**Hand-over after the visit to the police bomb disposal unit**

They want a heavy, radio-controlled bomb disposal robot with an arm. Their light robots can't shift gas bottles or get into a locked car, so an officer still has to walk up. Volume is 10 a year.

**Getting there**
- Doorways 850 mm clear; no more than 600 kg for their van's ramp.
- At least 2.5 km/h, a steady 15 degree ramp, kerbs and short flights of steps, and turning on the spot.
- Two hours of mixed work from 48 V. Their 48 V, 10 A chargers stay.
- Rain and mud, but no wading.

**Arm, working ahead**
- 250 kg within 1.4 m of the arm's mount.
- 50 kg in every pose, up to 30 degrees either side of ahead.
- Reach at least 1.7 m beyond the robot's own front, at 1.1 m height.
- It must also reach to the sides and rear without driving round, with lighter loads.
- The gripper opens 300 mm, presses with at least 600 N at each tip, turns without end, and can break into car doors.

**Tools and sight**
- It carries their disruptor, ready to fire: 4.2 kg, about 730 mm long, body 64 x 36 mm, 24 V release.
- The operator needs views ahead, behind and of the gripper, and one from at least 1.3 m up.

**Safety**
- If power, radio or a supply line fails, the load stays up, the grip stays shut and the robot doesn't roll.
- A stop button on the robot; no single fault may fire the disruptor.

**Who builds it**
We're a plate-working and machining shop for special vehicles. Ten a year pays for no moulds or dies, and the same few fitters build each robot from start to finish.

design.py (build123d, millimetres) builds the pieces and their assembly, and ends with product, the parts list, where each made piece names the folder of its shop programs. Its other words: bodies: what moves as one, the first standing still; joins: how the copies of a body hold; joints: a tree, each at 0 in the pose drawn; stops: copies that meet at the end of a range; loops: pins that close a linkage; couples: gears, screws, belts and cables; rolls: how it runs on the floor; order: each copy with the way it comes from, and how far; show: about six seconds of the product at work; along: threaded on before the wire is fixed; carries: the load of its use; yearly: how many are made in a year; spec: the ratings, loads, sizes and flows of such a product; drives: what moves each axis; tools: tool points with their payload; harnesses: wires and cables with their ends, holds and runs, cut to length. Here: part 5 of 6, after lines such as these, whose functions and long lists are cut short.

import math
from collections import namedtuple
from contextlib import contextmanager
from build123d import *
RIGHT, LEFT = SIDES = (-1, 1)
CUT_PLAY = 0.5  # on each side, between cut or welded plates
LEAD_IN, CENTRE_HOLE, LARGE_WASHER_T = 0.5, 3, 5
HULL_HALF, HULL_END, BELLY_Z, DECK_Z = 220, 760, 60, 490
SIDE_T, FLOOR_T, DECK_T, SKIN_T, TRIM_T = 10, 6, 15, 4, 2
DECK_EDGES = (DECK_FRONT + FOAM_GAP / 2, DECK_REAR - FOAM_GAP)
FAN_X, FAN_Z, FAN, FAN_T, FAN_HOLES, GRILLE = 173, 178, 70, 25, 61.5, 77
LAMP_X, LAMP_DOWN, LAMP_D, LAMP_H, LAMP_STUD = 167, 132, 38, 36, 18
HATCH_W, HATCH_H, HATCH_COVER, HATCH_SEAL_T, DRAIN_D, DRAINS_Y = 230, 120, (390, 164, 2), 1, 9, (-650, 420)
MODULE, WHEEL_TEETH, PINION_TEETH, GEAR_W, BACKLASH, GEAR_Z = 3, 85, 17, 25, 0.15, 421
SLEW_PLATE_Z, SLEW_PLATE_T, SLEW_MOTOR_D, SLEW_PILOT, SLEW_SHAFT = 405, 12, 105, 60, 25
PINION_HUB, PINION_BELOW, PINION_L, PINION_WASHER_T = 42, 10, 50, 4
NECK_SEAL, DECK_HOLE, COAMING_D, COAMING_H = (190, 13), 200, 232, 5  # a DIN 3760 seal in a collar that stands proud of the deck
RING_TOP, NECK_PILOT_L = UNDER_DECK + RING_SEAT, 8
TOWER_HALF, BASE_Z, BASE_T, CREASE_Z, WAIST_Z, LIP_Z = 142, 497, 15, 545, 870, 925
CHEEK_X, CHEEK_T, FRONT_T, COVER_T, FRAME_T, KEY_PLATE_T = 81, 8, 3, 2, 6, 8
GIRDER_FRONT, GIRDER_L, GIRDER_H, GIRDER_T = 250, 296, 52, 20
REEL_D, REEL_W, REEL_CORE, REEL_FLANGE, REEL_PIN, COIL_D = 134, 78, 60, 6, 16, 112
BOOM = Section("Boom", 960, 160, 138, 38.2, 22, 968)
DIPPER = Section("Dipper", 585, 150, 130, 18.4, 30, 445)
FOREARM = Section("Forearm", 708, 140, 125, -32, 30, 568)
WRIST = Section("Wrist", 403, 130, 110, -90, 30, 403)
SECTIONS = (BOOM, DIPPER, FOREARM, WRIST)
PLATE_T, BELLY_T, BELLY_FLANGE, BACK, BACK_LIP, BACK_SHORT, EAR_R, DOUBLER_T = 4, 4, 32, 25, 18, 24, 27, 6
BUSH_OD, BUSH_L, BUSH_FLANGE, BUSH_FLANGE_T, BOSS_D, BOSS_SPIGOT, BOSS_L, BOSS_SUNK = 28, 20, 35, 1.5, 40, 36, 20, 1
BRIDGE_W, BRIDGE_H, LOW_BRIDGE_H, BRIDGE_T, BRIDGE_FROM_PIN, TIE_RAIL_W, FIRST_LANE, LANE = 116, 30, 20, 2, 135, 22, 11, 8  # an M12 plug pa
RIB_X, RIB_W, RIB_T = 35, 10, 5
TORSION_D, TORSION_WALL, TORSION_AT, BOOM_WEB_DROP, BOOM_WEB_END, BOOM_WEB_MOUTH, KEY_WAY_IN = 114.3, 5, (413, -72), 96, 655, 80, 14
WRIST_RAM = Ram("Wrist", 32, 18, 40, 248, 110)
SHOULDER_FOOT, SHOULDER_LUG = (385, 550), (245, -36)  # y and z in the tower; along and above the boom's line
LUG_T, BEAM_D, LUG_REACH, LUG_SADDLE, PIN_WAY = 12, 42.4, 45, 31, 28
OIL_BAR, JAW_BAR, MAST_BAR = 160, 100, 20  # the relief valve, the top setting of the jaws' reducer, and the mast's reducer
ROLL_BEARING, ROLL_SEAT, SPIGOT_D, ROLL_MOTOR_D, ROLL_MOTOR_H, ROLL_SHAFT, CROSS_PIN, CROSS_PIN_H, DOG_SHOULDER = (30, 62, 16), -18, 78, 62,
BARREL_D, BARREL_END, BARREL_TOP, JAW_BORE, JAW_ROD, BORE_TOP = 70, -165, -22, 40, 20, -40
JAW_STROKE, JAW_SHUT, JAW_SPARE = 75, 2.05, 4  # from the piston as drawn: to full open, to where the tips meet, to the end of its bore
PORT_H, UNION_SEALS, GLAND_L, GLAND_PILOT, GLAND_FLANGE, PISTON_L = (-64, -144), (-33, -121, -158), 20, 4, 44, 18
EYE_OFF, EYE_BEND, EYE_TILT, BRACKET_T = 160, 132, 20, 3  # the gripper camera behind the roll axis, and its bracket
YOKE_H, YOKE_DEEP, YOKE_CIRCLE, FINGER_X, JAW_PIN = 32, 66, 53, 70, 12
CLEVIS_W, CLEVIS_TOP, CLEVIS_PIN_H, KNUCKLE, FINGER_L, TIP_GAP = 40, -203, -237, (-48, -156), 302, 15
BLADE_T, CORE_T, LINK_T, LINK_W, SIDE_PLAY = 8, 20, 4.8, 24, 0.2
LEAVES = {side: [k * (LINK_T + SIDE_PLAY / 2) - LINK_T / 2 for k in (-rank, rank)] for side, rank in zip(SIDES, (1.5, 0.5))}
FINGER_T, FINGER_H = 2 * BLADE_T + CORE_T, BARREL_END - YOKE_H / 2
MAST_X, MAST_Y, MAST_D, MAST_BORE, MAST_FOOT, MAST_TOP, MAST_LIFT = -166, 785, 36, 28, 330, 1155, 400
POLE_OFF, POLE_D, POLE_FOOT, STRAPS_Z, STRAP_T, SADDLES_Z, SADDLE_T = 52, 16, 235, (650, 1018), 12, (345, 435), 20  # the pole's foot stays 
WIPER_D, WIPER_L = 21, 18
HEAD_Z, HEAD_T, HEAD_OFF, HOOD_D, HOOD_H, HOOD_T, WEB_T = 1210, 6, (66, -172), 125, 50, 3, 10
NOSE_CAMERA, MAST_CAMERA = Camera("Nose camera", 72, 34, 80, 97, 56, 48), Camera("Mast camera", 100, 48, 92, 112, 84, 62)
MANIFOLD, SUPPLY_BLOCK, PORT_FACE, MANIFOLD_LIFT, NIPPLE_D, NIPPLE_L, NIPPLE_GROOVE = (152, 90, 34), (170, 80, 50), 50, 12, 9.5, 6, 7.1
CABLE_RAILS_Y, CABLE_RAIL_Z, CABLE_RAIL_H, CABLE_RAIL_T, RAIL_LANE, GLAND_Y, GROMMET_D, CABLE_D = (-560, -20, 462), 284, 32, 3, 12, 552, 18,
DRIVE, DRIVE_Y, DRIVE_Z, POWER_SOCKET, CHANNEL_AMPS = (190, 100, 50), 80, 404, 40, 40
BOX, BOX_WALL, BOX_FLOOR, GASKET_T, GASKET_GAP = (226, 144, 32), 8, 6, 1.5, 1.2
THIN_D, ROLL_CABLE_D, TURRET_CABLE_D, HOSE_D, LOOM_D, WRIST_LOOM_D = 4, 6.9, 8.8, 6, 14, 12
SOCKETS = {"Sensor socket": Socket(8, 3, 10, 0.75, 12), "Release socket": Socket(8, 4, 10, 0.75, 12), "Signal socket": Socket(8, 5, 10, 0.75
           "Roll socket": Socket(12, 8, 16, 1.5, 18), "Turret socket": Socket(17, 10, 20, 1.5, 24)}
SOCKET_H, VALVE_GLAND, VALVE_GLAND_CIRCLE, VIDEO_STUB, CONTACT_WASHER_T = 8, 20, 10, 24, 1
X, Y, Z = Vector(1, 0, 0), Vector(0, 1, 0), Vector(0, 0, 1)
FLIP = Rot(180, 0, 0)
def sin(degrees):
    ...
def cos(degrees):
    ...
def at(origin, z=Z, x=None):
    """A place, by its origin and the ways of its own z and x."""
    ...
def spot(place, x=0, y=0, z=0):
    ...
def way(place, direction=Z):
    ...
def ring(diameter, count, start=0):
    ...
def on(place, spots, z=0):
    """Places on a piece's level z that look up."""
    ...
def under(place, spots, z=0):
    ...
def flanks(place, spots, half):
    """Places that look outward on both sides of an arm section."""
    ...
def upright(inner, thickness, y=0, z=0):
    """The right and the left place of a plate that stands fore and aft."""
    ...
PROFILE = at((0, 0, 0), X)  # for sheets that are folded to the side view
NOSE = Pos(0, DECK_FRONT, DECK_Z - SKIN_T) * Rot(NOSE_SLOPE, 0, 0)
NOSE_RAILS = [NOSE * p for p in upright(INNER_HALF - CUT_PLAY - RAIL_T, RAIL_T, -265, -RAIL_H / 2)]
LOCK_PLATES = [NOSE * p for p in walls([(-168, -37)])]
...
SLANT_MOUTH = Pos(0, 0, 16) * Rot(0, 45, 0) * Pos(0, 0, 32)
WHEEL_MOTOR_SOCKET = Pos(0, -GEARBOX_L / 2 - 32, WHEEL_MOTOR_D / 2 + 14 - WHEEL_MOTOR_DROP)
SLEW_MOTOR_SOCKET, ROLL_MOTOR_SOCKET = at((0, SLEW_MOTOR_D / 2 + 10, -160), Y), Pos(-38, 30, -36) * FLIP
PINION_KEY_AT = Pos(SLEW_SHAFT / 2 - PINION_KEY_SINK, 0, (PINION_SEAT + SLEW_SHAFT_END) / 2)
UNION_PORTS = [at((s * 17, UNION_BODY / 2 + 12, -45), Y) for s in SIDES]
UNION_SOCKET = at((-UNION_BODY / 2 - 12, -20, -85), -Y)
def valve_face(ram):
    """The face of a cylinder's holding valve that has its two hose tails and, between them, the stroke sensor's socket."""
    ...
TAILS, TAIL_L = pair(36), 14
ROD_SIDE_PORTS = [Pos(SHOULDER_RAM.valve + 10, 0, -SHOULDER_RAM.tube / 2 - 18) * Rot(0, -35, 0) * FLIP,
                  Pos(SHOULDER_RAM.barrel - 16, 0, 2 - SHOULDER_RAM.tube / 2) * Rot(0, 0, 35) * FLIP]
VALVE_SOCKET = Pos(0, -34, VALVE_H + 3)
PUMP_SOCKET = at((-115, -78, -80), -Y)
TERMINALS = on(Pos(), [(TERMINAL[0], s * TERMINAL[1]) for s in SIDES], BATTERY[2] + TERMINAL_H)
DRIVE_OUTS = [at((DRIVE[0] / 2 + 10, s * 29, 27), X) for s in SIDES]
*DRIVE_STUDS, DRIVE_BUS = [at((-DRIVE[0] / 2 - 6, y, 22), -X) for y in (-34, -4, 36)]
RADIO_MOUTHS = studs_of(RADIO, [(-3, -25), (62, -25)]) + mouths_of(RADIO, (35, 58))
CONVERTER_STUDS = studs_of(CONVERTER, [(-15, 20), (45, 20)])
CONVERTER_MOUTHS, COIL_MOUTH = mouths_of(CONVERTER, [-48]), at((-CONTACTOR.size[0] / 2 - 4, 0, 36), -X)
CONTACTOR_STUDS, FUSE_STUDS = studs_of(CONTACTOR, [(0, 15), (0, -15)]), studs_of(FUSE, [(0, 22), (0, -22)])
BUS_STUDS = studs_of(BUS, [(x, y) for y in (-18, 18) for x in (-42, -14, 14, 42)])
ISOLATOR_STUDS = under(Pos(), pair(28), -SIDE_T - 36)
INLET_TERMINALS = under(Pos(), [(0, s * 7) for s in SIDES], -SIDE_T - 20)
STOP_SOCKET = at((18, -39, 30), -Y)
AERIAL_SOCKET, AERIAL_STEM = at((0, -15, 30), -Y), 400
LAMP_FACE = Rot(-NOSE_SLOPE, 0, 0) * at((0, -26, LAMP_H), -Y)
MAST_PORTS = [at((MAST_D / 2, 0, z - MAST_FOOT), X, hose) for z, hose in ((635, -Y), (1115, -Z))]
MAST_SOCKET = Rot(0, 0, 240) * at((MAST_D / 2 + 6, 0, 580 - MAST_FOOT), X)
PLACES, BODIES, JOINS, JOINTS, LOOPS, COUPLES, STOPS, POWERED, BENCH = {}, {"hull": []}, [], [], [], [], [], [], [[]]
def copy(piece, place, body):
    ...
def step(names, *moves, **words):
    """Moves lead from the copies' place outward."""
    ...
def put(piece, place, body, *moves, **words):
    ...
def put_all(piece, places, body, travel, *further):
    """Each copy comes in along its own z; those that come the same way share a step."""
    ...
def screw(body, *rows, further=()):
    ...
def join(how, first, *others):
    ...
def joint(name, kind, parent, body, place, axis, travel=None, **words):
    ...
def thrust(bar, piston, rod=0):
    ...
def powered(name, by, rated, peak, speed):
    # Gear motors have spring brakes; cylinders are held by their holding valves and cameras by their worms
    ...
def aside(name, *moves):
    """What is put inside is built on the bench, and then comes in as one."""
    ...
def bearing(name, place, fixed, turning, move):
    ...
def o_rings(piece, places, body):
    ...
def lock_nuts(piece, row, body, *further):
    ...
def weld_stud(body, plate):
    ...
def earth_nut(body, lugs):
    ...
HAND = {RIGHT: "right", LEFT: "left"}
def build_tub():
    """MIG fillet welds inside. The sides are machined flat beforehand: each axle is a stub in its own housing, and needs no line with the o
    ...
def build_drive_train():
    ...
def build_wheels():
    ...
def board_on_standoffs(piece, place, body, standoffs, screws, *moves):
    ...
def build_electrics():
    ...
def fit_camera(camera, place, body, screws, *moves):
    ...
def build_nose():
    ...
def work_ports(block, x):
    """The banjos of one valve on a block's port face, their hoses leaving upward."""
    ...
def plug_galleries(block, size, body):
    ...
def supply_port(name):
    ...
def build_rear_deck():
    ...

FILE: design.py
def build_mast_foot():
    with aside("mast", Y * 60):
        barrel, rod = step([copy("Mast cylinder", MAST, "hull"), copy("Mast rod", HEAD, "mast")])
        for place in STRAPS:
            put("Mast strap", place, "hull", Z * 600)
        screw("hull", STRAP_SCREWS)
        join("glue", put("Pole wiper", STRAPS[0] * Pos(-POLE_OFF, 0, -WIPER_L), "hull", Z * -20), "Mast strap-1")
        put_all("Hose elbow", [MAST * p for p in MAST_PORTS], "hull", 12)
    join("clamp", barrel, *[put("Mast saddle cap", p, "hull", Y * 40) for p in SADDLES[2:]])
    screw("hull", SADDLE_SCREWS)
    joint("mast", "slide", "hull", "mast", Pos(MAST_X, MAST_Y, MAST_TOP), Z, (0, MAST_LIFT))
    STOPS.extend({"joint": "mast", "at": end, "between": [rod, barrel]} for end in (0, MAST_LIFT))
    powered("mast", (barrel, rod), 0.8 * thrust(MAST_BAR, MAST_BORE), thrust(MAST_BAR, MAST_BORE), 50)


def build_mast_head():
    with aside("mast head", Z * 60):
        plate = put("Head plate", HEAD, "mast")
        hood = join("weld", put("Camera hood", HEAD * Pos(*HEAD_OFF, -HOOD_H), "mast", Z * -20), plate)
        join("weld", put("Head web", HEAD_WEB, "mast", Z * -60), plate, hood)
        join("weld", put("Pole socket", HEAD * Pos(-POLE_OFF, 0, -HOOD_H), "mast", Z * -60), plate)
        fit_camera(MAST_CAMERA, MAST_CAMERA_AT, "mast", MAST_CAMERA_SCREWS, Z * -70)
        put_all("Grommet", [HEAD * Pos(*HEAD_OFF) * HOOD_GROMMET], "mast", 10)
        put("Rear camera", REAR_CAMERA, "mast", Z * -60)
        screw("mast", REAR_CAMERA_SCREWS)
    screw("mast", HEAD_SCREW)
    put("Guide pole", HEAD * Pos(-POLE_OFF, 0), "mast", Z * -600)
    put("Pole cap", HEAD * Pos(-POLE_OFF, 0, HEAD_T), "mast", Z * 20)
    screw("mast", POLE_SCREW)


def build_deck():
    shaft, hub_end = PINION * Pos(0, 0, SLEW_PLATE_Z - GEAR_Z), PINION_L - PINION_BELOW
    with aside("deck", Z * 380):
        deck = put("Deck", DECK, "hull")
        join("glue", deck, *put_all("Deck tape", [at((0, y, DECK_Z - DECK_T / 2), Y * s) for s, y in zip(SIDES, DECK_EDGES)], "hull", 10))
        collar = join("glue", put("Seal collar", DECK * Pos(0, 0, DECK_T), "hull", Z * 30), deck)
        join("press", put("Neck seal", DECK * Pos(0, 0, DECK_T + COAMING_H - NECK_SEAL[1]), "hull", Z * 30), collar)
        step([copy("Slewing outer ring", SLEW_RING, "hull"), copy("Slewing inner ring", SLEW_RING, "tower")], Z * -20)
        screw("hull", RING_SCREWS)
        wheel = put("Slewing wheel", SLEW_WHEEL, "tower", Z * -20)
        screw("tower", GEAR_SCREWS)
        put_all("Slewing post", SLEW_POSTS, "hull", -70)
        screw("hull", POST_TOP_SCREWS)
        with aside("slewing drive", Z * -60):
            put("Slewing plate", SLEW_PLATE, "hull")
            motor = step([copy("Slewing gear motor", SLEW_MOTOR, "hull"), copy("Slewing gear output", shaft, "pinion")], Z * -60)
            screw("hull", SLEW_MOTOR_SCREWS)
            put("Pinion key", shaft * PINION_KEY_AT, "pinion", Y * -8, Z * 60)
            pinion = put("Slewing pinion", PINION, "pinion", Z * 60)
            put("Pinion washer", PINION * Pos(0, 0, hub_end), "pinion", Z * 10)
            screw("pinion", Screws(BUTTON, 10, 30, PINION_WASHER_T + 1, on(PINION, CENTRE, hub_end + PINION_WASHER_T)))
        screw("hull", POST_FOOT_SCREWS)  # the backlash is set in their clearance
        with aside("union", Z * -140):  # its body floats in rubber, and follows the rotor, which is screwed to the manifold
            step([copy("Union body", SLEW_PLATE, "hull"), copy("Union rotor", SLEW_PLATE, "tower")])
            put_all("Union mount", UNION_SCREWS.places, "hull", -20)
        screw("hull", UNION_SCREWS)
    screw("hull", DECK_SCREWS)
    joint("tower", "hinge", "hull", "tower", NECK, Z, (-205, 205))
    joint("pinion", "hinge", "hull", "pinion", PINION, Z)
    COUPLES.append({"follows": "pinion", "drive": "tower", "ratio": -WHEEL_TEETH / PINION_TEETH, "between": [pinion, wheel]})
    powered("tower", motor, 520, 800, 9.6)


BRIDGES = {}
LOW_BRIDGES = ("boom lug", "wrist root")  # the cables lie on their belly side, where a hand reaches


def tie_bridge(name, place, body, plate):
    piece, high = ("Low tie bridge", LOW_BRIDGE_H) if name in LOW_BRIDGES else ("Tie bridge", BRIDGE_H)
    BRIDGES[name] = join("weld", put(piece, place, body, way(place, Y) * 200), plate), place * Pos(0, high - BRIDGE_T)


def weld_lugs(piece, fork, body, base):
    """They are set on a mandrel for welding, and then reamed in line."""
    join("weld", base, *[put(piece, fork * Pos(0, 0, z), body, way(fork, -X) * 30) for z in LUG_LEVELS])


def pin_eye(fork, body):
    """The pin comes in from the left, through the side's hole."""
    put("Ram pin", fork, body, X * 130)
    put_all("Dog screw", [fork * Pos(0, 0, z) * LUG_SCREW for z in LUG_LEVELS], body, 14)


def fit_ram(hinge, fork, *moves):
    ram, body, name = hinge.ram, hinge.link.name.lower(), hinge.name
    lug = spot(ARM[hinge.link], *hinge.lug)
    along, out = (lug - hinge.foot).normalized(), (lug - hinge.foot).length - CLOSED[ram]
    foot = at(hinge.foot, -X, along)
    unit = step([copy(f"{ram.name} cylinder", foot, f"{name} barrel"), copy(f"{ram.name} rod", at(lug, -X, along), f"{name} rod")], *moves)
    pin_eye(fork, hinge.on)
    joint(name, "hinge", hinge.on, body, ARM[hinge.link], -X, hinge.range)
    joint(f"{name} barrel", "hinge", hinge.on, f"{name} barrel", foot, -X)
    joint(f"{name} rod", "slide", f"{name} barrel", f"{name} rod", foot * Pos(ram.barrel, 0), along, (-out, STROKE[ram] - out))
    LOOPS.append({"between": [f"{name} rod", body], "at": list(lug), "axis": list(X)})
    # The lever changes over the range, down to 2040, 1840, 1450 and 840 N m from shoulder to wrist; the torque is that of the pose drawn
    torque = thrust(OIL_BAR, ram.bore) * (ram_length(hinge, 0.5) - ram_length(hinge, -0.5)) / math.radians(1) / 1000
    powered(name, unit, 0.9 * torque, torque, 7.2 if ram is WRIST_RAM else 9.6)


def build_tower():
    put("Slewing neck", NECK, "tower", Z * 80)
    with aside("tower", Z * 70):
        base = put("Tower base", TOWER_BASE, "tower")  # MAG fillet welds
        weld_lugs("Tower lug", TOWER_FORK, "tower", base)
        cheeks = [join("weld", put("Tower cheek", p, "tower", Z * 20), base) for p in CHEEKS]
        tie = join("weld", put("Tie plate", TIE_PLATE, "tower", Y * 60), *cheeks)
        tie_bridge("tower", TIE_PLATE * at((0, 0, 0), Y), "tower", tie)
        weld_stud("tower", tie)
        front = join("weld", put("Tower front", PROFILE, "tower", Y * -40), base, *cheeks)
        girders = upright(CHEEK_X + CHEEK_T, GIRDER_T, GIRDER_FRONT + GIRDER_L / 2, WAIST_Z + GIRDER_H / 2)
        for side, cheek, ear, girder, frame in zip(SIDES, cheeks, upright(CHEEK_X + CHEEK_T, CHEEK_T), girders, FRAMES):
            join("weld", cheek, put("Tower ear", ear, "tower", X * side * 60), join("weld", put("Flank frame", frame, "tower", X * side * 60), front), put("Tower girder", girder, "tower", X * side * 60))
    for places, moves in ((TOWER_SCREWS.places[:7], [Y * 12]), (TOWER_SCREWS.places[7:], [Z * 40, Y * 45])):  # a long straight key reaches them from above, the front ones through the notch
        screw("tower", TOWER_SCREWS._replace(places=places), further=(*moves, Z * 700))
    join("press", put("Rotor seal", TOWER_BASE * Pos(0, 0, NECK_PILOT_L), "tower", Z * 110, Y * 230, X * 400), base)
    o_rings("Feed seal", on(MANIFOLD_AT, MANIFOLD_FEEDS, NIPPLE_L / 2), "tower")
    put_all("Manifold spacer", on(MANIFOLD_AT, MANIFOLD_FEET, -MANIFOLD_LIFT), "tower", 30, Y * 230, X * 400)
    with aside("manifold", Z * 110, Y * 230, X * 400):
        put("Arm manifold", MANIFOLD_AT, "tower")
        plug_galleries(MANIFOLD_AT, MANIFOLD, "tower")
        put_all("Hose elbow", [p for x in STATIONS.values() for p in work_ports(MANIFOLD_AT, x)], "tower", 10)
    screw("tower", ROTOR_SCREWS)
    screw("tower", MANIFOLD_SCREWS, further=(Y * 230, X * 400))
    for piece, places in VALVE_KINDS.items():
        put_all(piece, places, "tower", 60, Y * 230, X * 400)
    screw("tower", VALVE_SCREWS)
    with aside("valve box", X * 10, Z * -10, Y * 180):  # wired and shut on the bench; for service it is unplugged and comes out at the back
        put("Valve box", VALVE_BOX, "tower")
        for piece, place in BOX_PORTS.values():
            put(piece, place, "tower", way(place) * 15)
        board_on_standoffs("Valve board", VALVE_BOARD_AT, "tower", VALVE_STANDOFFS, VALVE_BOARD_SCREWS, X * 40)
        put("Box gasket", VALVE_BOX * Pos(0, 0, BOX[2]), "tower", X * 20)
        put("Box lid", BOX_LID, "tower", X * 20)
        screw("tower", LID_SCREWS)
    put_all("Contact washer", each(BOX_SCREWS.places, CENTRE, -CONTACT_WASHER_T), "tower", 10)
    screw("tower", BOX_SCREWS)
    fit_ram(HINGES[0], TOWER_FORK, (spot(ARM[BOOM], *SHOULDER_LUG) - HINGES[0].foot).normalized() * 150, Z * 600)


def close_tower():
    with aside("right tower cover", X * -60):
        put("Right tower cover", FLANK_COVER, "tower")
        put("Key plate", KEY_PLATE, "tower", way(KEY_PLATE) * 20)
        screw("tower", KEY_PLATE_SCREWS)
        put("Arming switch", KEY_PLATE * Pos(0, 0, KEY_PLATE_T), "tower", way(KEY_PLATE) * -30)
        put("Arming switch knob", KEY_PLATE * Pos(0, 0, KEY_PLATE_T), "tower", way(KEY_PLATE) * 20)
    with aside("left tower cover", X * 60):
        out, end = way(REEL), 3 + REEL_W
        put("Left tower cover", FLANK_COVER, "tower")
        put("Reel pin", REEL, "tower", out * 20)
        put_all("Reel backing", under(REEL, CENTRE, -COVER_T), "tower", 20)
        screw("tower", Screws(BUTTON, 8, 20, COVER_T + PLATE_T, under(REEL, CENTRE, -COVER_T - PLATE_T)))
    screw("tower", *FLANK_SCREWS.values(), SKIRT_SCREWS)
    reel = put("Reel", REEL * Pos(0, 0, 3), "reel", out * 100)
    spring = put("Reel spring", REEL * Pos(0, 0, end), "tower", out * 10)
    put("Large washer", REEL * Pos(0, 0, end + 0.7), "tower", out * 10)
    screw("tower", Screws(BUTTON, 8, 20, LARGE_WASHER_T, on(REEL, CENTRE, end + 0.7 + LARGE_WASHER_T)))
    join("linked", put("Wire coil", REEL * Pos(0, 0, 3 + REEL_FLANGE), "reel", in_place="wound"), reel)
    joint("reel", "hinge", "tower", "reel", REEL * Pos(0, 0, 3), out, holds_by=[spring, reel])
    put("Rear tower cover", REAR_COVER, "tower", Y * 30)
    screw("tower", REAR_COVER_SCREWS)


def weld_section(link):
    """MAG fillet welds; the weldment then goes into a jig, where bosses, lugs and pin holes are reamed in line."""
    frame, body, down = ARM[link], link.name.lower(), way(ARM[link], -Y)
    hubs = [p * FLIP for p in flanks(frame, CENTRE, link.width / 2 - BOSS_SUNK)]
    bosses, tubes, sides = [], [], []
    for k, side in enumerate(SIDES):
        name = f"{link.name} side" if link in (BOOM, DIPPER) and side == RIGHT else f"{HAND[side].title()} {body} side"
        with aside(f"{body}, {HAND[side]} side", X * side * 40):
            plate = put(name, CHEEK_OF[link][k], body)
            bosses.append(join("weld", put("Hinge boss", hubs[k], body, X * side * -20), plate))
            if link is not WRIST:
                join("weld", put("Boom doubler" if link is BOOM else "Doubler", DOUBLERS[link][k], body, X * side * 20), plate)
        for role, fork in FORKS[link].items() if side == RIGHT else ():
            with aside(f"{body}, {role} fork", X * 40):
                tubes.append(put(f"{link.name} tube", fork * Pos(LUG_REACH, 0), body))
                weld_lugs("Ram lug", fork, body, tubes[-1])
        if link is BOOM and side == RIGHT:
            tubes.append(put("Torsion tube", frame * Pos(*TORSION_AT), body, X * 40))
        sides.append(join("weld", plate, *tubes))
    if link is BOOM:
        join("weld", put("Boom web", BOOM_WEB, body, down * 60), *sides, tubes[-1])
    with aside(f"{body}, back", down * -60):  # last, so that the torch gets all round the tubes
        back = put(f"{link.name} back", back_place(link), body)
        weld_stud(body, back)
        stations = {"root": BRIDGE_FROM_PIN - 15 * (link is WRIST)} | ({} if link is WRIST else {"tip": link.length - BRIDGE_FROM_PIN}) | ({"lug": 335, "middle": 670} if link is BOOM else {})
        for name, u in stations.items():
            tie_bridge(f"{body} {name}", frame * at((u, BACK - PLATE_T, 0), X, Z), body, back)
        if link is FOREARM:
            join("weld", back, *put_all("Forearm rib", on(back_place(link), [(link.length / 2 - 3, s * RIB_X) for s in SIDES], PLATE_T), body, 10))
    join("weld", back, *sides)
    for side, hub, name in zip(SIDES, hubs, bosses):
        join("press", put("Hinge bush", hub, body, X * side * 30), name)
    for following in (h for h in HINGES if h.on == body):
        fit_ram(following, FORKS[link]["foot"], *[way(frame, X) * 110] * (link is BOOM), down * 200)


def build_roll_unit():
    up, width = way(ROLL), ROLL_BEARING[2]

    def level(h):
        return ROLL * Pos(0, 0, h)

    put("Roll block", ROLL, "wrist")
    housing = put("Roll housing", ROLL, "wrist", up * 120)
    races = [bearing("Roll", level(h), "wrist", "gripper", up * travel) for h, travel in ((ROLL_SEAT, -60), (NUT_SEAT - width, 30))]
    put("Oil sleeve", ROLL, "wrist", up * -50)
    put_all("Dog screw", SLEEVE_SCREWS.places, "wrist", 12)
    with aside("spindle", up * -270):
        spindle = put("Roll spindle", ROLL, "gripper")
        join("press", put("Expander plug", ROLL * LOCK_PLUG, "gripper", way(ROLL * LOCK_PLUG) * 10), spindle)
        o_rings("Sleeve seal", map(level, UNION_SEALS), "gripper")
    join("press", housing, *[outer for outer, _ in races])
    join("press", spindle, *[inner for _, inner in races])
    put("Spindle nut", level(NUT_SEAT), "gripper", up * 40)
    with aside("roll drive", up * 50):
        put("Roll motor mount", ROLL, "wrist")
        motor = step([copy("Roll gear motor", ROLL_MOTOR, "wrist"), copy("Roll gear output", ROLL_MOTOR, "gripper")], up * 50)
        screw("wrist", ROLL_MOTOR_SCREWS)
    screw("wrist", ROLL_SCREWS)
    join("press", put("Cross pin", ROLL * at((-13, 0, CROSS_PIN_H), X), "gripper", X * 70), spindle)
    put_all("Slant fitting", JAW_PORTS, "wrist", 12)
    put_all("Test point", [JAW_VENT], "wrist", 12)
    joint("gripper roll", "hinge", "wrist", "gripper", ROLL, up)
    powered("gripper roll", motor, 50, 90, 28)  # at 2 A, and at the limit of its bridge
    return spindle

def clipped_pin(piece, place, grip, body):
    put(piece, place * Pos(0, 0, grip / 2), body, way(place) * (grip + 10))
    join("snap", put("Clip", place * Pos(0, 0, -grip / 2 - CUT_PLAY - 1.13) * Rot(0, 0, 90), body, way(place, -Y) * 20), f"{piece}-{len(PLACES[piece])}")


def build_gripper(spindle):
    down = way(ROLL, -Z)
    with aside("piston", down * 140):
        piston = put("Jaw piston", ROLL, "piston")
        o_rings("Piston seal", on(ROLL, CENTRE, PISTON_TOP - PISTON_L / 2), "piston")
    with aside("gland", down * 90):
        seat = ROLL * Pos(0, 0, GLAND_TOP - GLAND_L)
        gland = put("Jaw gland", seat, "gripper")
        o_rings("Piston seal", on(seat, CENTRE, 13), "gripper")
        put("Rod seal", seat, "gripper", down * 15)
    put("Jaw lock", ROLL * JAW_LOCK, "gripper", down * 60)
    put("Gripper yoke", YOKE, "gripper", down * 70)
    screw("gripper", YOKE_SCREWS)
    put("Clevis", CLEVIS, "piston", down * 25)
    joint("jaws", "slide", "gripper", "piston", ROLL * Pos(0, 0, GLAND_TOP), down, (-JAW_SHUT, JAW_STROKE))
    STOPS.extend([{"joint": "jaws", "at": -JAW_SHUT, "between": ["Finger blade-1", "Tapped finger blade-2"]}, {"joint": "jaws", "at": JAW_STROKE, "between": [piston, gland]}])
    pull = thrust(JAW_BAR, JAW_BORE, JAW_ROD)
    powered("jaws", (spindle, piston), 0.9 * pull, pull, 19)
    knuckles = {s: at(spot(FINGERS[s], *KNUCKLE), -Y) for s in SIDES}
    for side in SIDES:
        link = at(CLEVIS.position, -Y, knuckles[side].position - CLEVIS.position)
        for level in LEAVES[side]:
            put("Jaw link", link * Pos(0, 0, level), f"{HAND[side]} link", down * 50)
    clipped_pin("Link pin", CLEVIS, FINGER_T, "piston")
    for side, place in FINGERS.items():
        body, link = f"{HAND[side]} finger", f"{HAND[side]} link"
        for level in LEAVES[-side]:
            put("Link spacer", knuckles[side] * Pos(0, 0, level), body, X * side * 40)
        with aside(body, X * side * 80):
            put("Tapped finger blade", place * Pos(0, 0, -FINGER_T / 2), body)
            for level in (-CORE_T / 2, 0):
                put("Finger core", place * Pos(0, 0, level), body, way(place) * 10)
            put("Finger blade", place * Pos(0, 0, CORE_T / 2), body, way(place) * 10)
            screw(body, FINGER_SCREWS[side])
        clipped_pin("Finger pin", at(place.position, -Y), YOKE_DEEP, "gripper")
        clipped_pin("Link pin", knuckles[side], FINGER_T, body)
        joint(body, "hinge", "gripper", body, place, Y * -side)
        joint(link, "hinge", "piston", link, CLEVIS, Y * -side)
        LOOPS.append({"between": [link, body], "at": list(knuckles[side].position), "axis": list(Y)})


INNER_ELBOW, OUTER_NIPPLE = [HOSE_BLOCK_PLACE * p for p in HOSE_BLOCK_PORTS]
INNER_ELBOW *= Rot(0, 0, 180)


def dress_forearm():
    with aside("hose block", X * -60):
        put("Hose block", HOSE_BLOCK_PLACE, "forearm")
        put("Hose nipple", OUTER_NIPPLE, "forearm", way(OUTER_NIPPLE) * 12)
    put("Guard rail", GUARD_RAIL_AT, "forearm", X * -30)
    for place in GUN_CLAMPS:
        put("Disruptor seat", place, "forearm", X * -80)
    screw("forearm", HOSE_BLOCK_SCREWS, GUARD_RAIL_SCREWS, GUN_SEAT_SCREWS)
    down = way(ARM[FOREARM], -Y) * 150
    lock_nuts("Seat nut", GUN_SEAT_SCREWS, "forearm", down)
    put_all("Lead gland", list(TOOL_GLANDS.values()), "forearm", 15)
    put("Long elbow", INNER_ELBOW, "forearm", X * 14, down)
    put("Bulkhead elbow", BULKHEAD, "forearm", X * 30)
    put("Bulkhead nut", BULKHEAD * Pos(0, 0, -PLATE_T) * FLIP, "forearm", X * -14)


def build_arm():
    for hinge in HINGES:
        link, body, frame = hinge.link, hinge.link.name.lower(), ARM[hinge.link]
        with aside(body, way(frame, (1, 1, 0)) * 200):
            weld_section(link)
            if link is FOREARM:
                dress_forearm()
        put_all("Shoulder trunnion" if link is BOOM else "Arm trunnion", TRUNNIONS[link], hinge.on, 45)
        screw(hinge.on, TRUNNION_SCREWS[link])
        pin_eye(FORKS[link]["lug"], body)
        put_all("Hole plug", pin_ways(link)[:1 if link is BOOM else 2], body, 15)  # the name plate covers the boom's second hole
    tool = put("Disruptor", GUN, "forearm", X * -60)
    join("clamp", tool, *[put("Disruptor cap", p, "forearm", X * -40) for p in GUN_CLAMPS])
    put("Sight", SIGHT, "forearm", way(SIGHT) * 30)
    screw("forearm", GUN_CAP_SCREWS, SIGHT_SCREWS)
    put("Video box", VIDEO_BOX, "wrist", X * 40)
    screw("wrist", VIDEO_BOX_SCREWS)
    put("Video guard", VIDEO_GUARD, "wrist", X * 50)
    screw("wrist", VIDEO_GUARD_SCREWS)
    earth_nut("tower", 1)
    for link in SECTIONS:
        earth_nut(link.name.lower(), 1 if link is WRIST else 2)
    with aside("roll unit", way(ROLL) * -280):
        spindle = build_roll_unit()
    screw("wrist", BLOCK_SIDE_SCREWS, BLOCK_BACK_SCREWS)
    with aside("gripper camera", way(ROLL) * -20):
        put("Camera bracket", CAMERA_BRACKET, "wrist")
        put_all("Gripper camera", [GRIPPER_CAMERA], "wrist", 15)
        put_all("Seat nut", under(GRIPPER_CAMERA, CENTRE, -BRACKET_T), "wrist", 15)
    screw("wrist", BRACKET_SCREWS)
    build_gripper(spindle)
    put_all("Name plate", NAME_PLATES[2:], "boom", 20)
    screw("boom", BOOM_NAME_SCREWS)


def close_covers():
    for span, piece in zip(BELLY_OF, ("Boom belly", "Dipper belly", "Forearm belly", "Wrist belly")):
        link = BELLY_OF[span]
        put(piece, BELLIES[link], link.name.lower(), way(ARM[link], -Y) * 35)
        screw(link.name.lower(), BELLY_SCREWS[span])
    join("press", "Boom belly-1", *put_all("Belly pin", BELLY_PINS, "boom", 15))
    put("Boom band", BELLIES[BOOM], "boom", way(ARM[BOOM], -Y) * 35)
    screw("boom", BAND_SCREWS)
    put_all("Hook", [BELLY_HOOK], "dipper", 8)
    for body, row in BLANKING_SCREWS.items():
        screw(body, row)
    with aside("nose cover", way(NOSE) * 80):
        cover = put("Nose cover", NOSE, "hull")
        join("weld", cover, *[put("Nose rail", p, "hull", way(NOSE) * -20) for p in NOSE_RAILS])
        for place in LAMPS:
            step([copy("Lamp", place, "hull"), copy("Lamp lens", place * LAMP_FACE, "hull")], way(NOSE) * 30)
        put_all("Lamp nut", [p * Pos(0, 0, -SKIN_T) * FLIP for p in LAMPS], "hull", 15)
    put_all("End fence", FENCE_ENDS, "hull", 2, X * 450)
    put_all("Side fence", FENCE_SIDES, "hull", 20)
    put_all("Latch", LATCHES, "hull", 20)
    screw("hull", FENCE_END_SCREWS, FENCE_SIDE_SCREWS, LATCH_SCREWS)
    put_all("Lock plate", LOCK_PLATES, "hull", 20)
    screw("hull", LOCK_SCREWS, NOSE_SCREWS)
    put("Hatch seal", HATCH, "hull", X * 3, Z * 200)
    put("Hatch cover", HATCH * Pos(0, 0, HATCH_SEAL_T), "hull", X * 3, Z * 200)
    put_all("Name plate", NAME_PLATES[:2], "hull", 20)
    screw("hull", HATCH_SCREWS, HULL_NAME_SCREWS)


for stage in (build_tub, build_drive_train, build_electrics, build_wheels, build_nose, build_rear_deck, build_mast_foot, build_mast_head, build_deck, build_tower, build_arm, close_tower, close_covers):
    stage()

# ---------------------------------------------------------------- wiring and hoses

# 48 V, 89 A with every motor at its rating: four 12 V batteries in series, 125 A main fuse, key isolator, contactor, bus bar. The right drive (55 A) runs
#   the right wheels and the pump, the left one (28 A) the left wheels and the slewing motor; each motor's one cable also carries its brake and encoder.
#   The pump takes 31 A, 36 on flat batteries. Its cable and the wheel motors' have 10 mm2 cores and M40 plugs, and bear the 40 A to which a drive holds
#   each channel after a peak of seconds; the slewing motor's channel is set to 6 A.
#   An outside 10 A charger feeds the batteries from the inlet through the control fuse, with the isolator on and the stop button in.
# 24 V, 10 A: converter, fed ahead of the contactor through the 15 A control fuse. Radio, the drives' logic, lamps, fans, stop button, tower and video box
#   each have a self-resetting fuse of 2 A or less.
# SAFE, 24 V, 5 A: through the main board's 6.3 A fuse and relay, and fused again for valves, roll brake and firing line. One contact of the stop button
#   opens that relay, the other the contactor; brakes then close and valves centre, and the cameras stay on.
# Firing line: four switches in series. The main board's relay makes ARM only on the operator's separate command, after a delay; the key switch makes KEYED;
#   the valve board's relay, which at rest shorts the release and parts both its leads, connects it; a transistor fires it. Each stage is read back.
#   ARM has a foil of its own in the turret's screened cables, and GND on the pins and the ring beside it. The shorted pair bleeds to GND through 100k.
# Bonding: GND meets the hull at the converter, and the tower through the valve board's pillars, its box and toothed washers. A wire bridges each pair of lined
#   bushes up the arm. Screens end on their plugs' shells; the release cable's drain wire also ties the disruptor's body to GND.
# 5 V and 3.3 V: made on each board, for its controller and, fused, for the ranger, the inclinometer, the pressure and stroke sensors and the roll encoder.
# 12 V: from the radio for the nose, mast and rear cameras, from the video box for the sight and the gripper camera.
# The tower gets 24 V, SAFE, ARM, CAN and video through the slip ring, and oil through the union's two ways.

SENSED = [h.name for h in HINGES]
BUS_NETS, DRIVE_AMPS, CONVERTER_AMPS, CHARGE_AMPS = ["GND", "CANH", "CANL"], {RIGHT: 55, LEFT: 28}, 5.5, 10
TURRET_NETS, TURRET_AMPS = ["+24V", "SAFE", "CANH", "VIDEO_P", "GND", "SAFE", "CANL", "VIDEO_N", "GND", "ARM"], [0.5, 2.3, 0.05, 0.05, 2.8, 2.3, 0.05, 0.05, 2.8, 0.45]
ROLL_NETS, VIDEO_NETS = ["ROLL_A", "ROLL_B", "BRAKE_FEED", "BRAKE", "SENSOR_FEED", "GND", "ROLL_ANGLE"], ["VIDEO_FEED", "GND", "VIDEO_P", "VIDEO_N", "SELECT"]
CAMERA_NETS = ["+12V", "GND", "DATA_P", "DATA_N"]


def net(name, what):
    return f"{name} {what}".upper().replace(" ", "_")


def valve_nets(name):
    return ["VALVE_FEED", net(name, "out"), net(name, "in")] + ["GRIP"] * (name == "jaws")


def sensor_nets(*names):
    return ["SENSOR_FEED", "GND", *[net(name, "sense") for name in names]]


# The boards' headers: place on the board, the nets from pin 1 on, and the plug if it isn't the smallest two-row Micro-Fit that takes them.
# On the main board, plugs that fit each other have one pin-out: the sensors (2x2), radio and drives (2x3), and the 24 V loads (2x1).
Header = namedtuple("Header", "x y nets plug", defaults=[None])
SUPPLY_PLUG, BUS_PLUG = "Mini-Fit 2x2", "Micro-Fit 2x3"
HEADERS = {
    "Main board": {
        "supply": Header(42, -38, ["+24V", "+24V", "GND", "GND"], SUPPLY_PLUG), "contactor": Header(60, -38, ["COIL_FEED", "COIL"]), "ranger": Header(-42, -38, sensor_nets("ranger")),
        "right fan": Header(-60, -38, ["FAN_FEED", "FANS"]), "left fan": Header(20, -38, ["FAN_FEED", "FANS"]), "right lamp": Header(-64, 38, ["LAMP_FEED", "LAMPS"]),
        "right drive": Header(-51, 38, ["DRIVE_FEED", *BUS_NETS], BUS_PLUG), "mast valve": Header(-36, 38, valve_nets("mast"), "Micro-Fit 1x3"),
        "radio": Header(-19, 38, ["RADIO_FEED", *BUS_NETS, "VIDEO_P", "VIDEO_N"], BUS_PLUG), "pressure": Header(-2, 38, sensor_nets("pressure")),
        "turret": Header(16, 38, ["TOWER_FEED", *TURRET_NETS[1:]]), "stop": Header(35, 38, ["STOP_FEED", "COIL_FEED", "STOP_FEED", "RELAY_FEED"], "Micro-Fit 1x4"),
        "left drive": Header(51, 38, ["DRIVE_FEED", *BUS_NETS], BUS_PLUG), "left lamp": Header(63, 38, ["LAMP_FEED", "LAMPS"]), "tilt": Header(0, -38, sensor_nets("pitch", "heel")),
        "mast sensor": Header(-70, 4, sensor_nets("mast"))},
    "Valve board": {
        "turret": Header(-60, -35, TURRET_NETS), "shoulder": Header(-60, -14, sensor_nets("shoulder", "bore side", "rod side")), "arming": Header(-60, 38, ["ARM", "KEYED"]),
        "valves": Header(-60, 14, [n for name in STATIONS for n in valve_nets(name)]), "release": Header(60, -40, ["FIRE_P", "FIRE_N", "GND"]), "video": Header(60, -26, VIDEO_NETS),
        "roll": Header(60, -9, ROLL_NETS), **{name: Header(60, y, sensor_nets(name)) for name, y in zip(SENSED[1:], (9, 26, 40))}},
}

# Free lengths from one end or hold to the next
CUT = {
    "Battery link 1": [38], "Battery link 2": [215], "Battery link 3": [38], "Battery plus": [180], "Battery minus": [165], "Fuse to isolator": [57], "Isolator to contactor": [135],
    "Contactor to bus": [85], "Control feed": [77], "Converter plus": [93], "Converter minus": [296], "Charging plus": [240], "Charging minus": [155], "Right drive plus": [375],
    "Right drive minus": [295], "Left drive plus": [340], "Left drive minus": [215], "Right wheel motor": [320], "Left wheel motor": [330], "Pump motor": [240], "Slewing motor": [370],
    "Supply cable": [165], "Contactor cable": [112], "Tilt cable": [160], "Radio cable": [133], "Right drive cable": [274], "Right fan cable": [221, 238], "Right lamp cable": [295],
    "Left drive cable": [411], "Left fan cable": [259, 291], "Left lamp cable": [395], "Ranger cable": [227, 238], "Nose camera cable": [398, 255],
    "Mast valve cable": [306, 484, 230, 270], "Pressure cable": [305, 484, 230, 260], "Stop cable": [308, 522, 230, 132], "Aerial cable": [126, 524, 232, 168],
    "Mast sensor cable": [370, 500, 240, 260], "Mast cable": [118, 522, 232, 663, 311, 730, 238], "Rear camera cable": [241], "Mast raising hose": [140], "Mast lowering hose": [345, 243],
    "Turret cable": [335, 256], "Turret hose T": [312, 286], "Turret hose P": [372, 287], "Shoulder hose A": [275], "Shoulder hose B": [360], "Shoulder rod side hose": [444],
    "Jaws hose A": [512, 280, 202, 337, 156, 272, 316, 272, 303], "Jaws hose B": [514, 280, 202, 337, 156, 272, 316, 272, 464], "Elbow hose A": [518, 280, 202, 368],
    "Elbow hose B": [525, 280, 202, 370], "Second elbow hose A": [525, 280, 202, 337, 156, 272, 197], "Second elbow hose B": [518, 280, 202, 337, 156, 272, 194],
    "Wrist hose A": [514, 280, 202, 337, 156, 272, 316, 272, 328], "Wrist hose B": [512, 280, 202, 337, 156, 272, 316, 272, 325], "Jaws closing loop": [921], "Jaws opening loop": [877],
    "Slip ring lead": [135], "Shoulder sensor cable": [340], "Arming cable": [118], "Valve loom": [52, 150, 52, 155, 52, 170, 52, 200, 52, 220],
    "Turret tails": [30], "Arming tails": [40], "Release tails": [31], "Roll tails": [28], "Video tails": [29], "Shoulder tails": [28], "Elbow tails": [28], "Second elbow tails": [29], "Wrist tails": [31],
    "Hull bond": [185], "Boom bond": [75, 285, 75], "Dipper bond": [115, 340, 157, 276, 75], "Forearm bond": [235, 276, 75], "Wrist bond": [360, 270, 90],
    "Release cable": [75, 280, 538, 156, 272, 316, 272, 160, 330],
    "Arm loom": [120, 105, 125, 150, 160, 280, 202, 337, 156, 272, 316, 272, 440, 262, 124, 100, 365, 185, 315, 285, 160], "Gripper camera cable": [435],
}
COLOURS = ["brown", "blue", "black", "white", "grey", "pink", "violet", "orange", "green", "yellow"]
THREADED, TURRET_CABLE = {"fitted_in_place": True}, {"kind": "10x0.5 screened twisted pair cable", "d": TURRET_CABLE_D}
HARNESSES = []


def which(piece, place):
    """The copy of a piece that stands nearest to a place."""
    return f"{piece}-{1 + min(range(len(PLACES[piece])), key=lambda k: (PLACES[piece][k].position - place.position).length)}"


def end(piece, place, by, mouth):
    mouth = place * mouth
    return {"on": which(piece, place), "by": by, "at": list(mouth.position), "out": list(way(mouth)), "row": list(way(mouth, X)), "keyed": "by its label"}


def lug(piece, place, stud, out):
    return end(piece, place, "ring M6", stud) | {"out": list(out), "row": list(way(place * stud))}


def header(board, name):
    """Crimp housings go on after their cables are threaded."""
    out = Z if board == "Main board" or HEADERS[board][name].x > 0 else -Z
    return {"board": f"{board}-1", "ref": f"J{1 + list(HEADERS[board]).index(name)}", "out": list(out), "keyed": "by its label"} | THREADED


def tie(piece, point, along):
    return {"tie": piece, "at": list(point), "along": list(along)}


def bar(k, lane, d=CABLE_D):
    return tie(f"Cable rail-{k + 1}", spot(CABLE_RAILS[k], lane * RAIL_LANE, CABLE_RAIL_H + d / 2), Y)


def bridge(name, x, d):
    piece, place = BRIDGES[name]
    return tie(piece, spot(place, 0, BRIDGE_T + d / 2 if name in LOW_BRIDGES else -d / 2) + X * x, way(place))


def gland(place, piece="Lead gland"):
    return {"by": which(piece, place), "at": list(spot(place, z=15)), "along": list(way(place))}


def harness(name, after, runs, wires=(), cables=(), **words):
    """Runs are lists of ends, holds and points. Wires and cables name their ends by the entries themselves."""
    entry, lengths = {"name": name, "after": after, "ends": {}, "holds": {}, "runs": []}, iter(CUT.get(name, ()))

    def key(station):
        group = entry["holds" if "along" in station else "ends"]
        label = next((k for k, known in group.items() if known == station), f"{'hold' if 'along' in station else 'end'}{len(group) + 1}")
        group[label] = station
        return label

    for first, *stations in runs:
        via, points = [key(first)], []
        for station in stations:
            if isinstance(station, dict):
                via, points = via + [next(lengths, 0), *points, key(station)], []
            else:
                points.append(list(station))
        entry["runs"].append({"via": via, **words})
    entry["wires"] = [[signal, f"{key(a)}.{i}", f"{key(b)}.{j}", size, amps] for signal, a, i, b, j, size, amps in wires]
    entry["cables"] = [{**kind, "from": key(a), "to": key(b)} for a, b, kind in cables]
    HARNESSES.append(entry)


def lead(name, after, signal, size, amps, *run, **words):
    harness(name, after, [run], [(signal, run[0], 1, run[-1], 1, size, amps)], **words)


def cores(nets, amps, kind=None, d=CABLE_D, first=1):
    loads = amps if isinstance(amps, list) else [amps] * len(nets)
    return {"kind": kind or f"{len(nets)}x0.25 robot cable", "d": d, "cores": [[signal, str(k + first), str(k + 1), COLOURS[k], load] for k, (signal, load) in enumerate(zip(nets, loads))]}


def cable(name, after, nets, amps, *run, **words):
    harness(name, after, [run], cables=[(run[0], run[-1], cores(nets, amps, **words))])


def hose(name, after, d, *run, **words):
    harness(name, after, [run], cables=[(run[0], run[-1], {"kind": "black hydraulic hose", "d": d})], **words)


def wire_power():
    heavy, order, rise = "25 mm2 silicone red", [BATTERIES[k] for k in (1, 0, 2, 3)], Pos(0, 0, 2)
    earth, total = heavy.replace("red", "black"), sum(DRIVE_AMPS.values()) + CONVERTER_AMPS

    def pole(k, plus, out):
        return lug("Battery", order[k], TERMINALS[plus], out)

    def stud(name, place, out):
        return lug(name, TRAY_UNITS[name].place, place, out)

    for k, out in enumerate((-Y, X, Y)):
        # The middle link has no fuse and lies across the earthed hold down bar: a corrugated conduit keeps it from chafing
        over, guard = ([spot(HOLD_DOWN, 0, -200, 22)], {"cover": "conduit 10"}) if k == 1 else ([], {})
        lead(f"Battery link {k + 1}", "Stay nut-1", f"+{12 * (k + 1)}V_CELLS", heavy, total, pole(k, 1, out), *over, pole(k + 1, 0, -out), **guard)
    after = "Cable rail-3"
    lead("Battery plus", after, "PACK", heavy, total, pole(3, 1, Y), (135, -72, 315), stud("Main fuse", FUSE_STUDS[0], Y))
    lead("Battery minus", after, "GND", earth, total, pole(0, 0, X), (-45, -108, 294), (-5, -118, 322), stud("Bus bar", BUS_STUDS[4], Y))
    lead("Fuse to isolator", after, "FUSED", heavy, total, stud("Main fuse", FUSE_STUDS[1], -Y), lug("Isolator", ISOLATOR, ISOLATOR_STUDS[1], Y))
    lead("Isolator to contactor", after, "SWITCHED", heavy, total, lug("Isolator", ISOLATOR, ISOLATOR_STUDS[0], Z), (138, -330, 396), stud("Contactor", CONTACTOR_STUDS[1], X))
    lead("Contactor to bus", after, "+48V", heavy, total - CONVERTER_AMPS, stud("Contactor", CONTACTOR_STUDS[0], Y), stud("Bus bar", BUS_STUDS[2], -Y))
    lead("Control feed", after, "SWITCHED", "10 mm2 silicone red", CHARGE_AMPS, stud("Contactor", CONTACTOR_STUDS[1] * rise, -Y), (58, -364, 360), stud("Control fuse", FUSE_STUDS[0], -X))
    lead("Converter plus", after, "CONTROL", "2.5 mm2 silicone red", CONVERTER_AMPS, stud("Control fuse", FUSE_STUDS[1], X), (182, -402, 348), stud("Converter", CONVERTER_STUDS[1], X))
    lead("Converter minus", after, "GND", "2.5 mm2 silicone black", CONVERTER_AMPS, stud("Converter", CONVERTER_STUDS[0], Y), (118, -385, 362), (112, -320, 335), (118, -230, 326), (118, -185, 332),
         stud("Bus bar", BUS_STUDS[7], X))
    inlet = [end("Charging inlet", INLET, "screw", p) for p in INLET_TERMINALS]
    lead("Charging plus", after, "CONTROL", "2.5 mm2 silicone red", CHARGE_AMPS, inlet[0], (176, -175, 326), (186, -240, 322), (152, -300, 322), stud("Control fuse", FUSE_STUDS[1] * rise, Y))
    lead("Charging minus", after, "GND", "2.5 mm2 silicone black", CHARGE_AMPS, inlet[1], (160, -140, 365), (105, -118, 355), stud("Bus bar", BUS_STUDS[7] * rise, Y))
    for side, plus, minus in ((RIGHT, 0, 5), (LEFT, 3, 6)):
        feeds = [lug("Motor drive", DRIVES[side], p, X * -side) for p in DRIVE_STUDS[::side]]
        name = f"{HAND[side].title()} drive"
        lead(f"{name} plus", after, "+48V", heavy, DRIVE_AMPS[side], stud("Bus bar", BUS_STUDS[plus], -Y), (45 + side * 50, -240, 365), (45 + side * 55, -180, 410), (side * 110, -50, 425), feeds[0])
        lead(f"{name} minus", after, "GND", earth, DRIVE_AMPS[side], stud("Bus bar", BUS_STUDS[minus], Y), (45 + side * 35, -80, 370), feeds[1])


def wire_motors():
    nets = ["U", "V", "W", "BRAKE_P", "BRAKE_N", "ENCODER_P", "ENCODER_N"]

    def motor(name, after, side, out, *run, amps=CHANNEL_AMPS, kind="7x10 servo cable", d=17):
        cable(name, after, [net(name, n) for n in nets], [amps] * 3 + [0.5, 0.5, 0.1, 0.1], end("Motor drive", DRIVES[side], "M40 8", DRIVE_OUTS[out]), *run, kind=kind, d=d)
        for core in HARNESSES[-1]["cables"][0]["cores"][3:]:
            core[3] += " 0.5 mm2"

    for side, high in ((RIGHT, 385), (LEFT, 400)):
        motor(f"{HAND[side].title()} wheel motor", "Cable rail-3", side, 0, (side * 165, 385, high), (side * 90, 485, 360), end("Wheel gear motor", GEARBOXES[side], "M40 8", WHEEL_MOTOR_SOCKET))
    motor("Pump motor", "@hydraulic unit", RIGHT, 1, end("Power pack", PACK, "M40 8", PUMP_SOCKET))
    motor("Slewing motor", "@deck", LEFT, 1, (175, 345, 335), (95, 385, 270), (20, 335, 247), end("Slewing gear motor", SLEW_MOTOR, "M23 8", SLEW_MOTOR_SOCKET), amps=6, kind="7x4 servo cable", d=12)

def wire_hull():
    def from_board(name, after, amps, *run, **words):
        cable(f"{name.capitalize()} cable", after, HEADERS["Main board"][name].nets, amps, header("Main board", name), *run, **words)

    def radio(k, by):
        return end("Radio", RADIO.place, by, RADIO_MOUTHS[k])

    after = "Cable rail-3"
    from_board("supply", after, 4.5, (-35, -372, 378), (15, -380, 345), end("Converter", CONVERTER.place, SUPPLY_PLUG, CONVERTER_MOUTHS[0]), kind="4x0.75 cable", d=6)
    from_board("contactor", after, 0.2, (-35, -345, 372), end("Contactor", CONTACTOR.place, "Micro-Fit 2x1", COIL_MOUTH))
    from_board("tilt", after, 0.02, (-105, -395, 372), (-105, -445, 342), end("Inclinometer", INCLINOMETER.place, "lead", at((0, INCLINOMETER.size[1] / 2, 9), Y)))
    from_board("radio", after, [1.5, 1.5] + [0.05] * 4, (-121, -252, 398), radio(0, "Micro-Fit 2x3"), kind="6x0.25 screened cable", d=5.6)
    for side, hand in HAND.items():
        k = side > 0
        from_board(f"{hand} drive", after, 0.1, *[[(-170, -235, 405)], [(-10, -275, 400), (130, -215, 385)]][k], end("Motor drive", DRIVES[side], "M12 4", DRIVE_BUS), kind="4x0.25 screened cable")
        from_board(f"{hand} fan", "@nose", 0.13, ((-160, -70)[k], -410, 372), bar(0, (-13, 3)[k]), (side * 160, -700, 290), end("Fan", FANS[k], "lead", at((0, -FAN / 2, 16), -Y)))
        from_board(f"{hand} lamp", "@deck", 0.42, *[[(-185, -275, 395), (-195, -235, 375)], [(-20, -300, 415), (90, -270, 400), (150, -235, 400)]][k], end("Lamp", LAMPS[k], "lead", Pos(0, 0, -LAMP_STUD) * FLIP))
    from_board("ranger", "@nose", 0.02, (-135, -410, 372), bar(0, -8), (-8 * RAIL_LANE, -582, 316), (RANGER.position.X, -596, 270), RECESS_GROMMETS[1].position,
               end("Ranger", RANGER, "lead", at((0, 10, -23), Y)))
    cable("Nose camera cable", "@nose", CAMERA_NETS, 0.5, radio(1, "Micro-Fit 2x2"), (-30, -250, 385), (-8, -300, 335), (-10, -450, 322), bar(0, -2), (-25, -600, 285), (-5, -590, 180), RECESS_GROMMETS[0].position,
          end("Nose camera base", NOSE_CAMERA_AT, "lead", at((0, NOSE_CAMERA.base_d / 2, 26), Y)), kind="4x0.25 screened cable")

    after = "@mast head"
    from_board("mast valve", after, 0.4, (-140, -245, 380), bar(1, -10), bar(2, -9), gland(GLANDS["mast valve"]), (-135, 585, 600), (-150, 670, 640),
               end("Mast valve", MAST_VALVE, "M8 4", VALVE_SOCKET))
    from_board("pressure", after, 0.01, (-105, -245, 380), bar(1, -9), bar(2, -8), gland(GLANDS["pressure"]), (-100, 575, 620), (-118, 645, 660),
               end("Pressure sensor", supply_port("sensor"), "M8 3", Pos(0, 0, 55)))
    from_board("stop", after, 0.2, (-72, -245, 380), bar(1, -3), (62, 150, 322), bar(2, 9), gland(GLANDS["stop"]), (113, 585, 548), end("Stop box", STOP_BOX, "lead", STOP_SOCKET))
    run = [radio(3, "SMA") | THREADED, bar(1, -1), (85, 150, 322), bar(2, 12), gland(GLANDS["aerial"]), (170, 595, 552), end("Aerial", AERIAL, "SMA", AERIAL_SOCKET)]
    harness("Aerial cable", after, [run], cables=[(run[0], run[-1], {"kind": "coax", "d": CABLE_D, "amps": 0.1})])
    from_board("mast sensor", after, 0.02, (-172, -300, 385), (-160, -240, 375), bar(1, -11), bar(2, -10), gland(GLANDS["mast sensor"]), (-165, 590, 575), (-200, 690, 585),
               end("Mast cylinder", MAST, "M8 3", MAST_SOCKET) | THREADED)

    def on_mast(angle, z, d=CABLE_D):
        return tie("Mast cylinder-1", (MAST_X + (MAST_D + d) / 2 * cos(angle), MAST_Y + (MAST_D + d) / 2 * sin(angle), z), Z)

    def head_lead(side):
        return end("Mast camera base", HEAD * Pos(*HEAD_OFF), "lead", HEAD_LEAD * Pos(side * 2.5, 0))

    cable("Mast cable", after, [*CAMERA_NETS, "REAR_VIDEO"], [0.7] * 2 + [0.05] * 3, radio(2, "M8 5") | THREADED, bar(1, -2), (74, 150, 322), bar(2, 10), gland(GLANDS["mast"]), (120, 610, 655), (-20, 720, 685), (-130, 760, 780), on_mast(-50, 930),
          (-140, 755, 1060), (-128, 790, 1150), on_mast(60, 1085), (-128, 850, 960), (-150, 868, 865), (-180, 845, 980),
          tie("Pole socket-1", spot(HEAD, -POLE_OFF, 12 + CABLE_D / 2, 5 - HOOD_H), Z), (-245, 780, 1198), (-215, 735, 1195), head_lead(1), kind="5x0.25 screened robot cable")
    cable("Rear camera cable", after, ["+12V", "GND", "REAR_VIDEO"], 0.2, head_lead(-1), (-192, 760, 1185), (-195, 805, 1150), end("Rear camera", REAR_CAMERA, "solder", at((0, 6, -85), -Y)),
          kind="3x0.14 screened cable", d=3)
    hose("Mast raising hose", after, 6, banjo(work_ports(SUPPLY, SUPPLY_STATION)[0]), (-142, 730, 610), banjo(MAST * MAST_PORTS[0]))
    hose("Mast lowering hose", after, 6, banjo(work_ports(SUPPLY, SUPPLY_STATION)[1]), (-155, 735, 660), (-135, 775, 760), on_mast(0, 860, 6), (-131, MAST_Y, 1015), banjo(MAST * MAST_PORTS[1]))

    # With the deck on, the union and the slewing motor are connected through the hatch
    from_board("turret", "@deck", TURRET_AMPS, (-89, -235, 402), bar(1, -7, TURRET_CABLE_D), end("Union body", SLEW_PLATE, "M17 10", UNION_SOCKET), **TURRET_CABLE)
    for (name, place), port, top in zip(HOSE_GLANDS.items(), UNION_PORTS, (645, 668)):
        crown = (supply_port(name).position + place.position) / 2
        hose(f"Turret hose {name}", "@deck", 10, end("Hose nipple", supply_port(name), "fitting", Pos(0, 0, NIPPLE_H)), (crown.X, crown.Y, top), gland(place, "Hose gland"),
             (place.position.X, 505, 385), end("Union body", SLEW_PLATE, "fitting", port))


ARM_BRIDGES = ["tower", "boom root", "boom lug", "boom middle", "boom tip", "dipper root", "dipper tip", "forearm root", "forearm tip", "wrist root"]
LAST_BRIDGE = {"elbow": "boom lug", "second elbow": "dipper root", "wrist": "forearm root", "jaws": "forearm root"}
LANES = {"jaws": (RIGHT, 3, 2), "elbow": (RIGHT, 1, 0), "second elbow": (LEFT, 0, 1), "wrist": (LEFT, 2, 3)}


def up_the_arm(last, x, d):
    return [bridge(name, x, d) for name in ARM_BRIDGES[:ARM_BRIDGES.index(last) + 1]]


def banjo(port, piece="Hose elbow", high=ELBOW_H):
    return end(piece, port, "fitting", at((ELBOW_OUT, 0, high), X))


def on_ram(name, by, mouth):
    hinge = HINGES[SENSED.index(name)]
    return end(f"{hinge.ram.name} cylinder", at(hinge.foot, -X, spot(ARM[hinge.link], *hinge.lug) - hinge.foot), by, mouth)


def on_valve_face(name, by, x, z):
    return on_ram(name, by, valve_face(HINGES[SENSED.index(name)].ram) * Pos(x, 0, z))


def pipe_arm():
    after = "@roll unit"
    for k, (port, (x, _)) in enumerate(zip(work_ports(MANIFOLD_AT, STATIONS["shoulder"]), TAILS)):
        hose(f"Shoulder hose {'AB'[k]}", after, HOSE_D, banjo(port), (8 + 8 * k, 242 - 6 * k, 680 + 20 * k), (34 + 8 * k, 290 + 10 * k, 712 + 36 * k), on_valve_face("shoulder", "fitting", x, TAIL_L))
    hose("Shoulder rod side hose", after, HOSE_D, on_ram("shoulder", "fitting", ROD_SIDE_PORTS[0] * SLANT_MOUTH), (68, 372, 800), (66, 358, 950), (65, 325, 1008),
         on_ram("shoulder", "fitting", ROD_SIDE_PORTS[1] * SLANT_MOUTH))
    jaw_ends = [[banjo(INNER_ELBOW, "Long elbow", LONG_ELBOW_H)], [spot(ARM[FOREARM], 470, 0, 32), spot(ARM[FOREARM], 526, -18, 0), end("Bulkhead elbow", BULKHEAD, "fitting", Pos(0, 0, -16) * FLIP)]]
    for name, (side, *ranks) in LANES.items():
        for k, (port, rank) in enumerate(zip(work_ports(MANIFOLD_AT, STATIONS[name]), ranks)):
            past = [(port.position.X, 238, 690), (side * 40 + 2, 315, 790 + 9 * rank), (side * (30 + 4 * rank), 412 - 6 * rank, 890)]
            holds = up_the_arm(LAST_BRIDGE[name], side * (FIRST_LANE + rank * LANE), HOSE_D)
            hose(f"{name.capitalize()} hose {'AB'[k]}", after, HOSE_D, banjo(port) | {"after": "@manifold"}, *past, *holds, *(jaw_ends[k] if name == "jaws" else [on_valve_face(name, "fitting", -TAILS[k][0], TAIL_L)]))
    upper, lower = [end("Slant fitting", p, "fitting", SLANT_MOUTH) for p in JAW_PORTS]
    hose("Jaws closing loop", after, 7, end("Hose nipple", OUTER_NIPPLE, "fitting", Pos(0, 0, NIPPLE_H)), (-95, -1510, 1545), (-20, -1585, 1460), (110, -1570, 1365), (200, -1500, 1230),
         (155, -1478, 1115), lower, cover="grey braid")
    hose("Jaws opening loop", after, 7, banjo(BULKHEAD, "Bulkhead elbow", LONG_ELBOW_H), (140, -1470, 1520), (175, -1420, 1380), (60, -1365, 1300), (-100, -1400, 1265), (-155, -1460, 1205),
         upper, cover="grey braid")


BOX_AMPS = {"turret": TURRET_AMPS, "arming": 0.45, "release": [0.4, 0.4, 0.01], "roll": [1.9] * 2 + [0.2] * 2 + [0.02] * 3, "video": [0.25] * 2 + [0.02] * 3, **dict.fromkeys(SENSED, 0.02)}


def wire_box():
    """On the bench: the sockets' own leads go to the board."""
    for name, amps in BOX_AMPS.items():
        (piece, place), nets = BOX_PORTS[name], HEADERS["Valve board"][name].nets
        plug, tails = header("Valve board", name), end(piece, place, "lead", Pos(0, 0, -BOX_WALL) * FLIP)
        tails["pins"] = {str(k + 1): list(p.position) for k, p in enumerate(on(place, ring(0.45 * SOCKETS[piece].d, len(nets)), -BOX_WALL))}
        wires = [(signal, plug, i, tails, j, f"AWG{22 if name == 'turret' else 24} flex {colour}", load) for signal, i, j, colour, load in cores(nets, amps)["cores"]]
        harness(f"{name.capitalize()} tails", "Valve board-1", [[plug, tails]], wires)
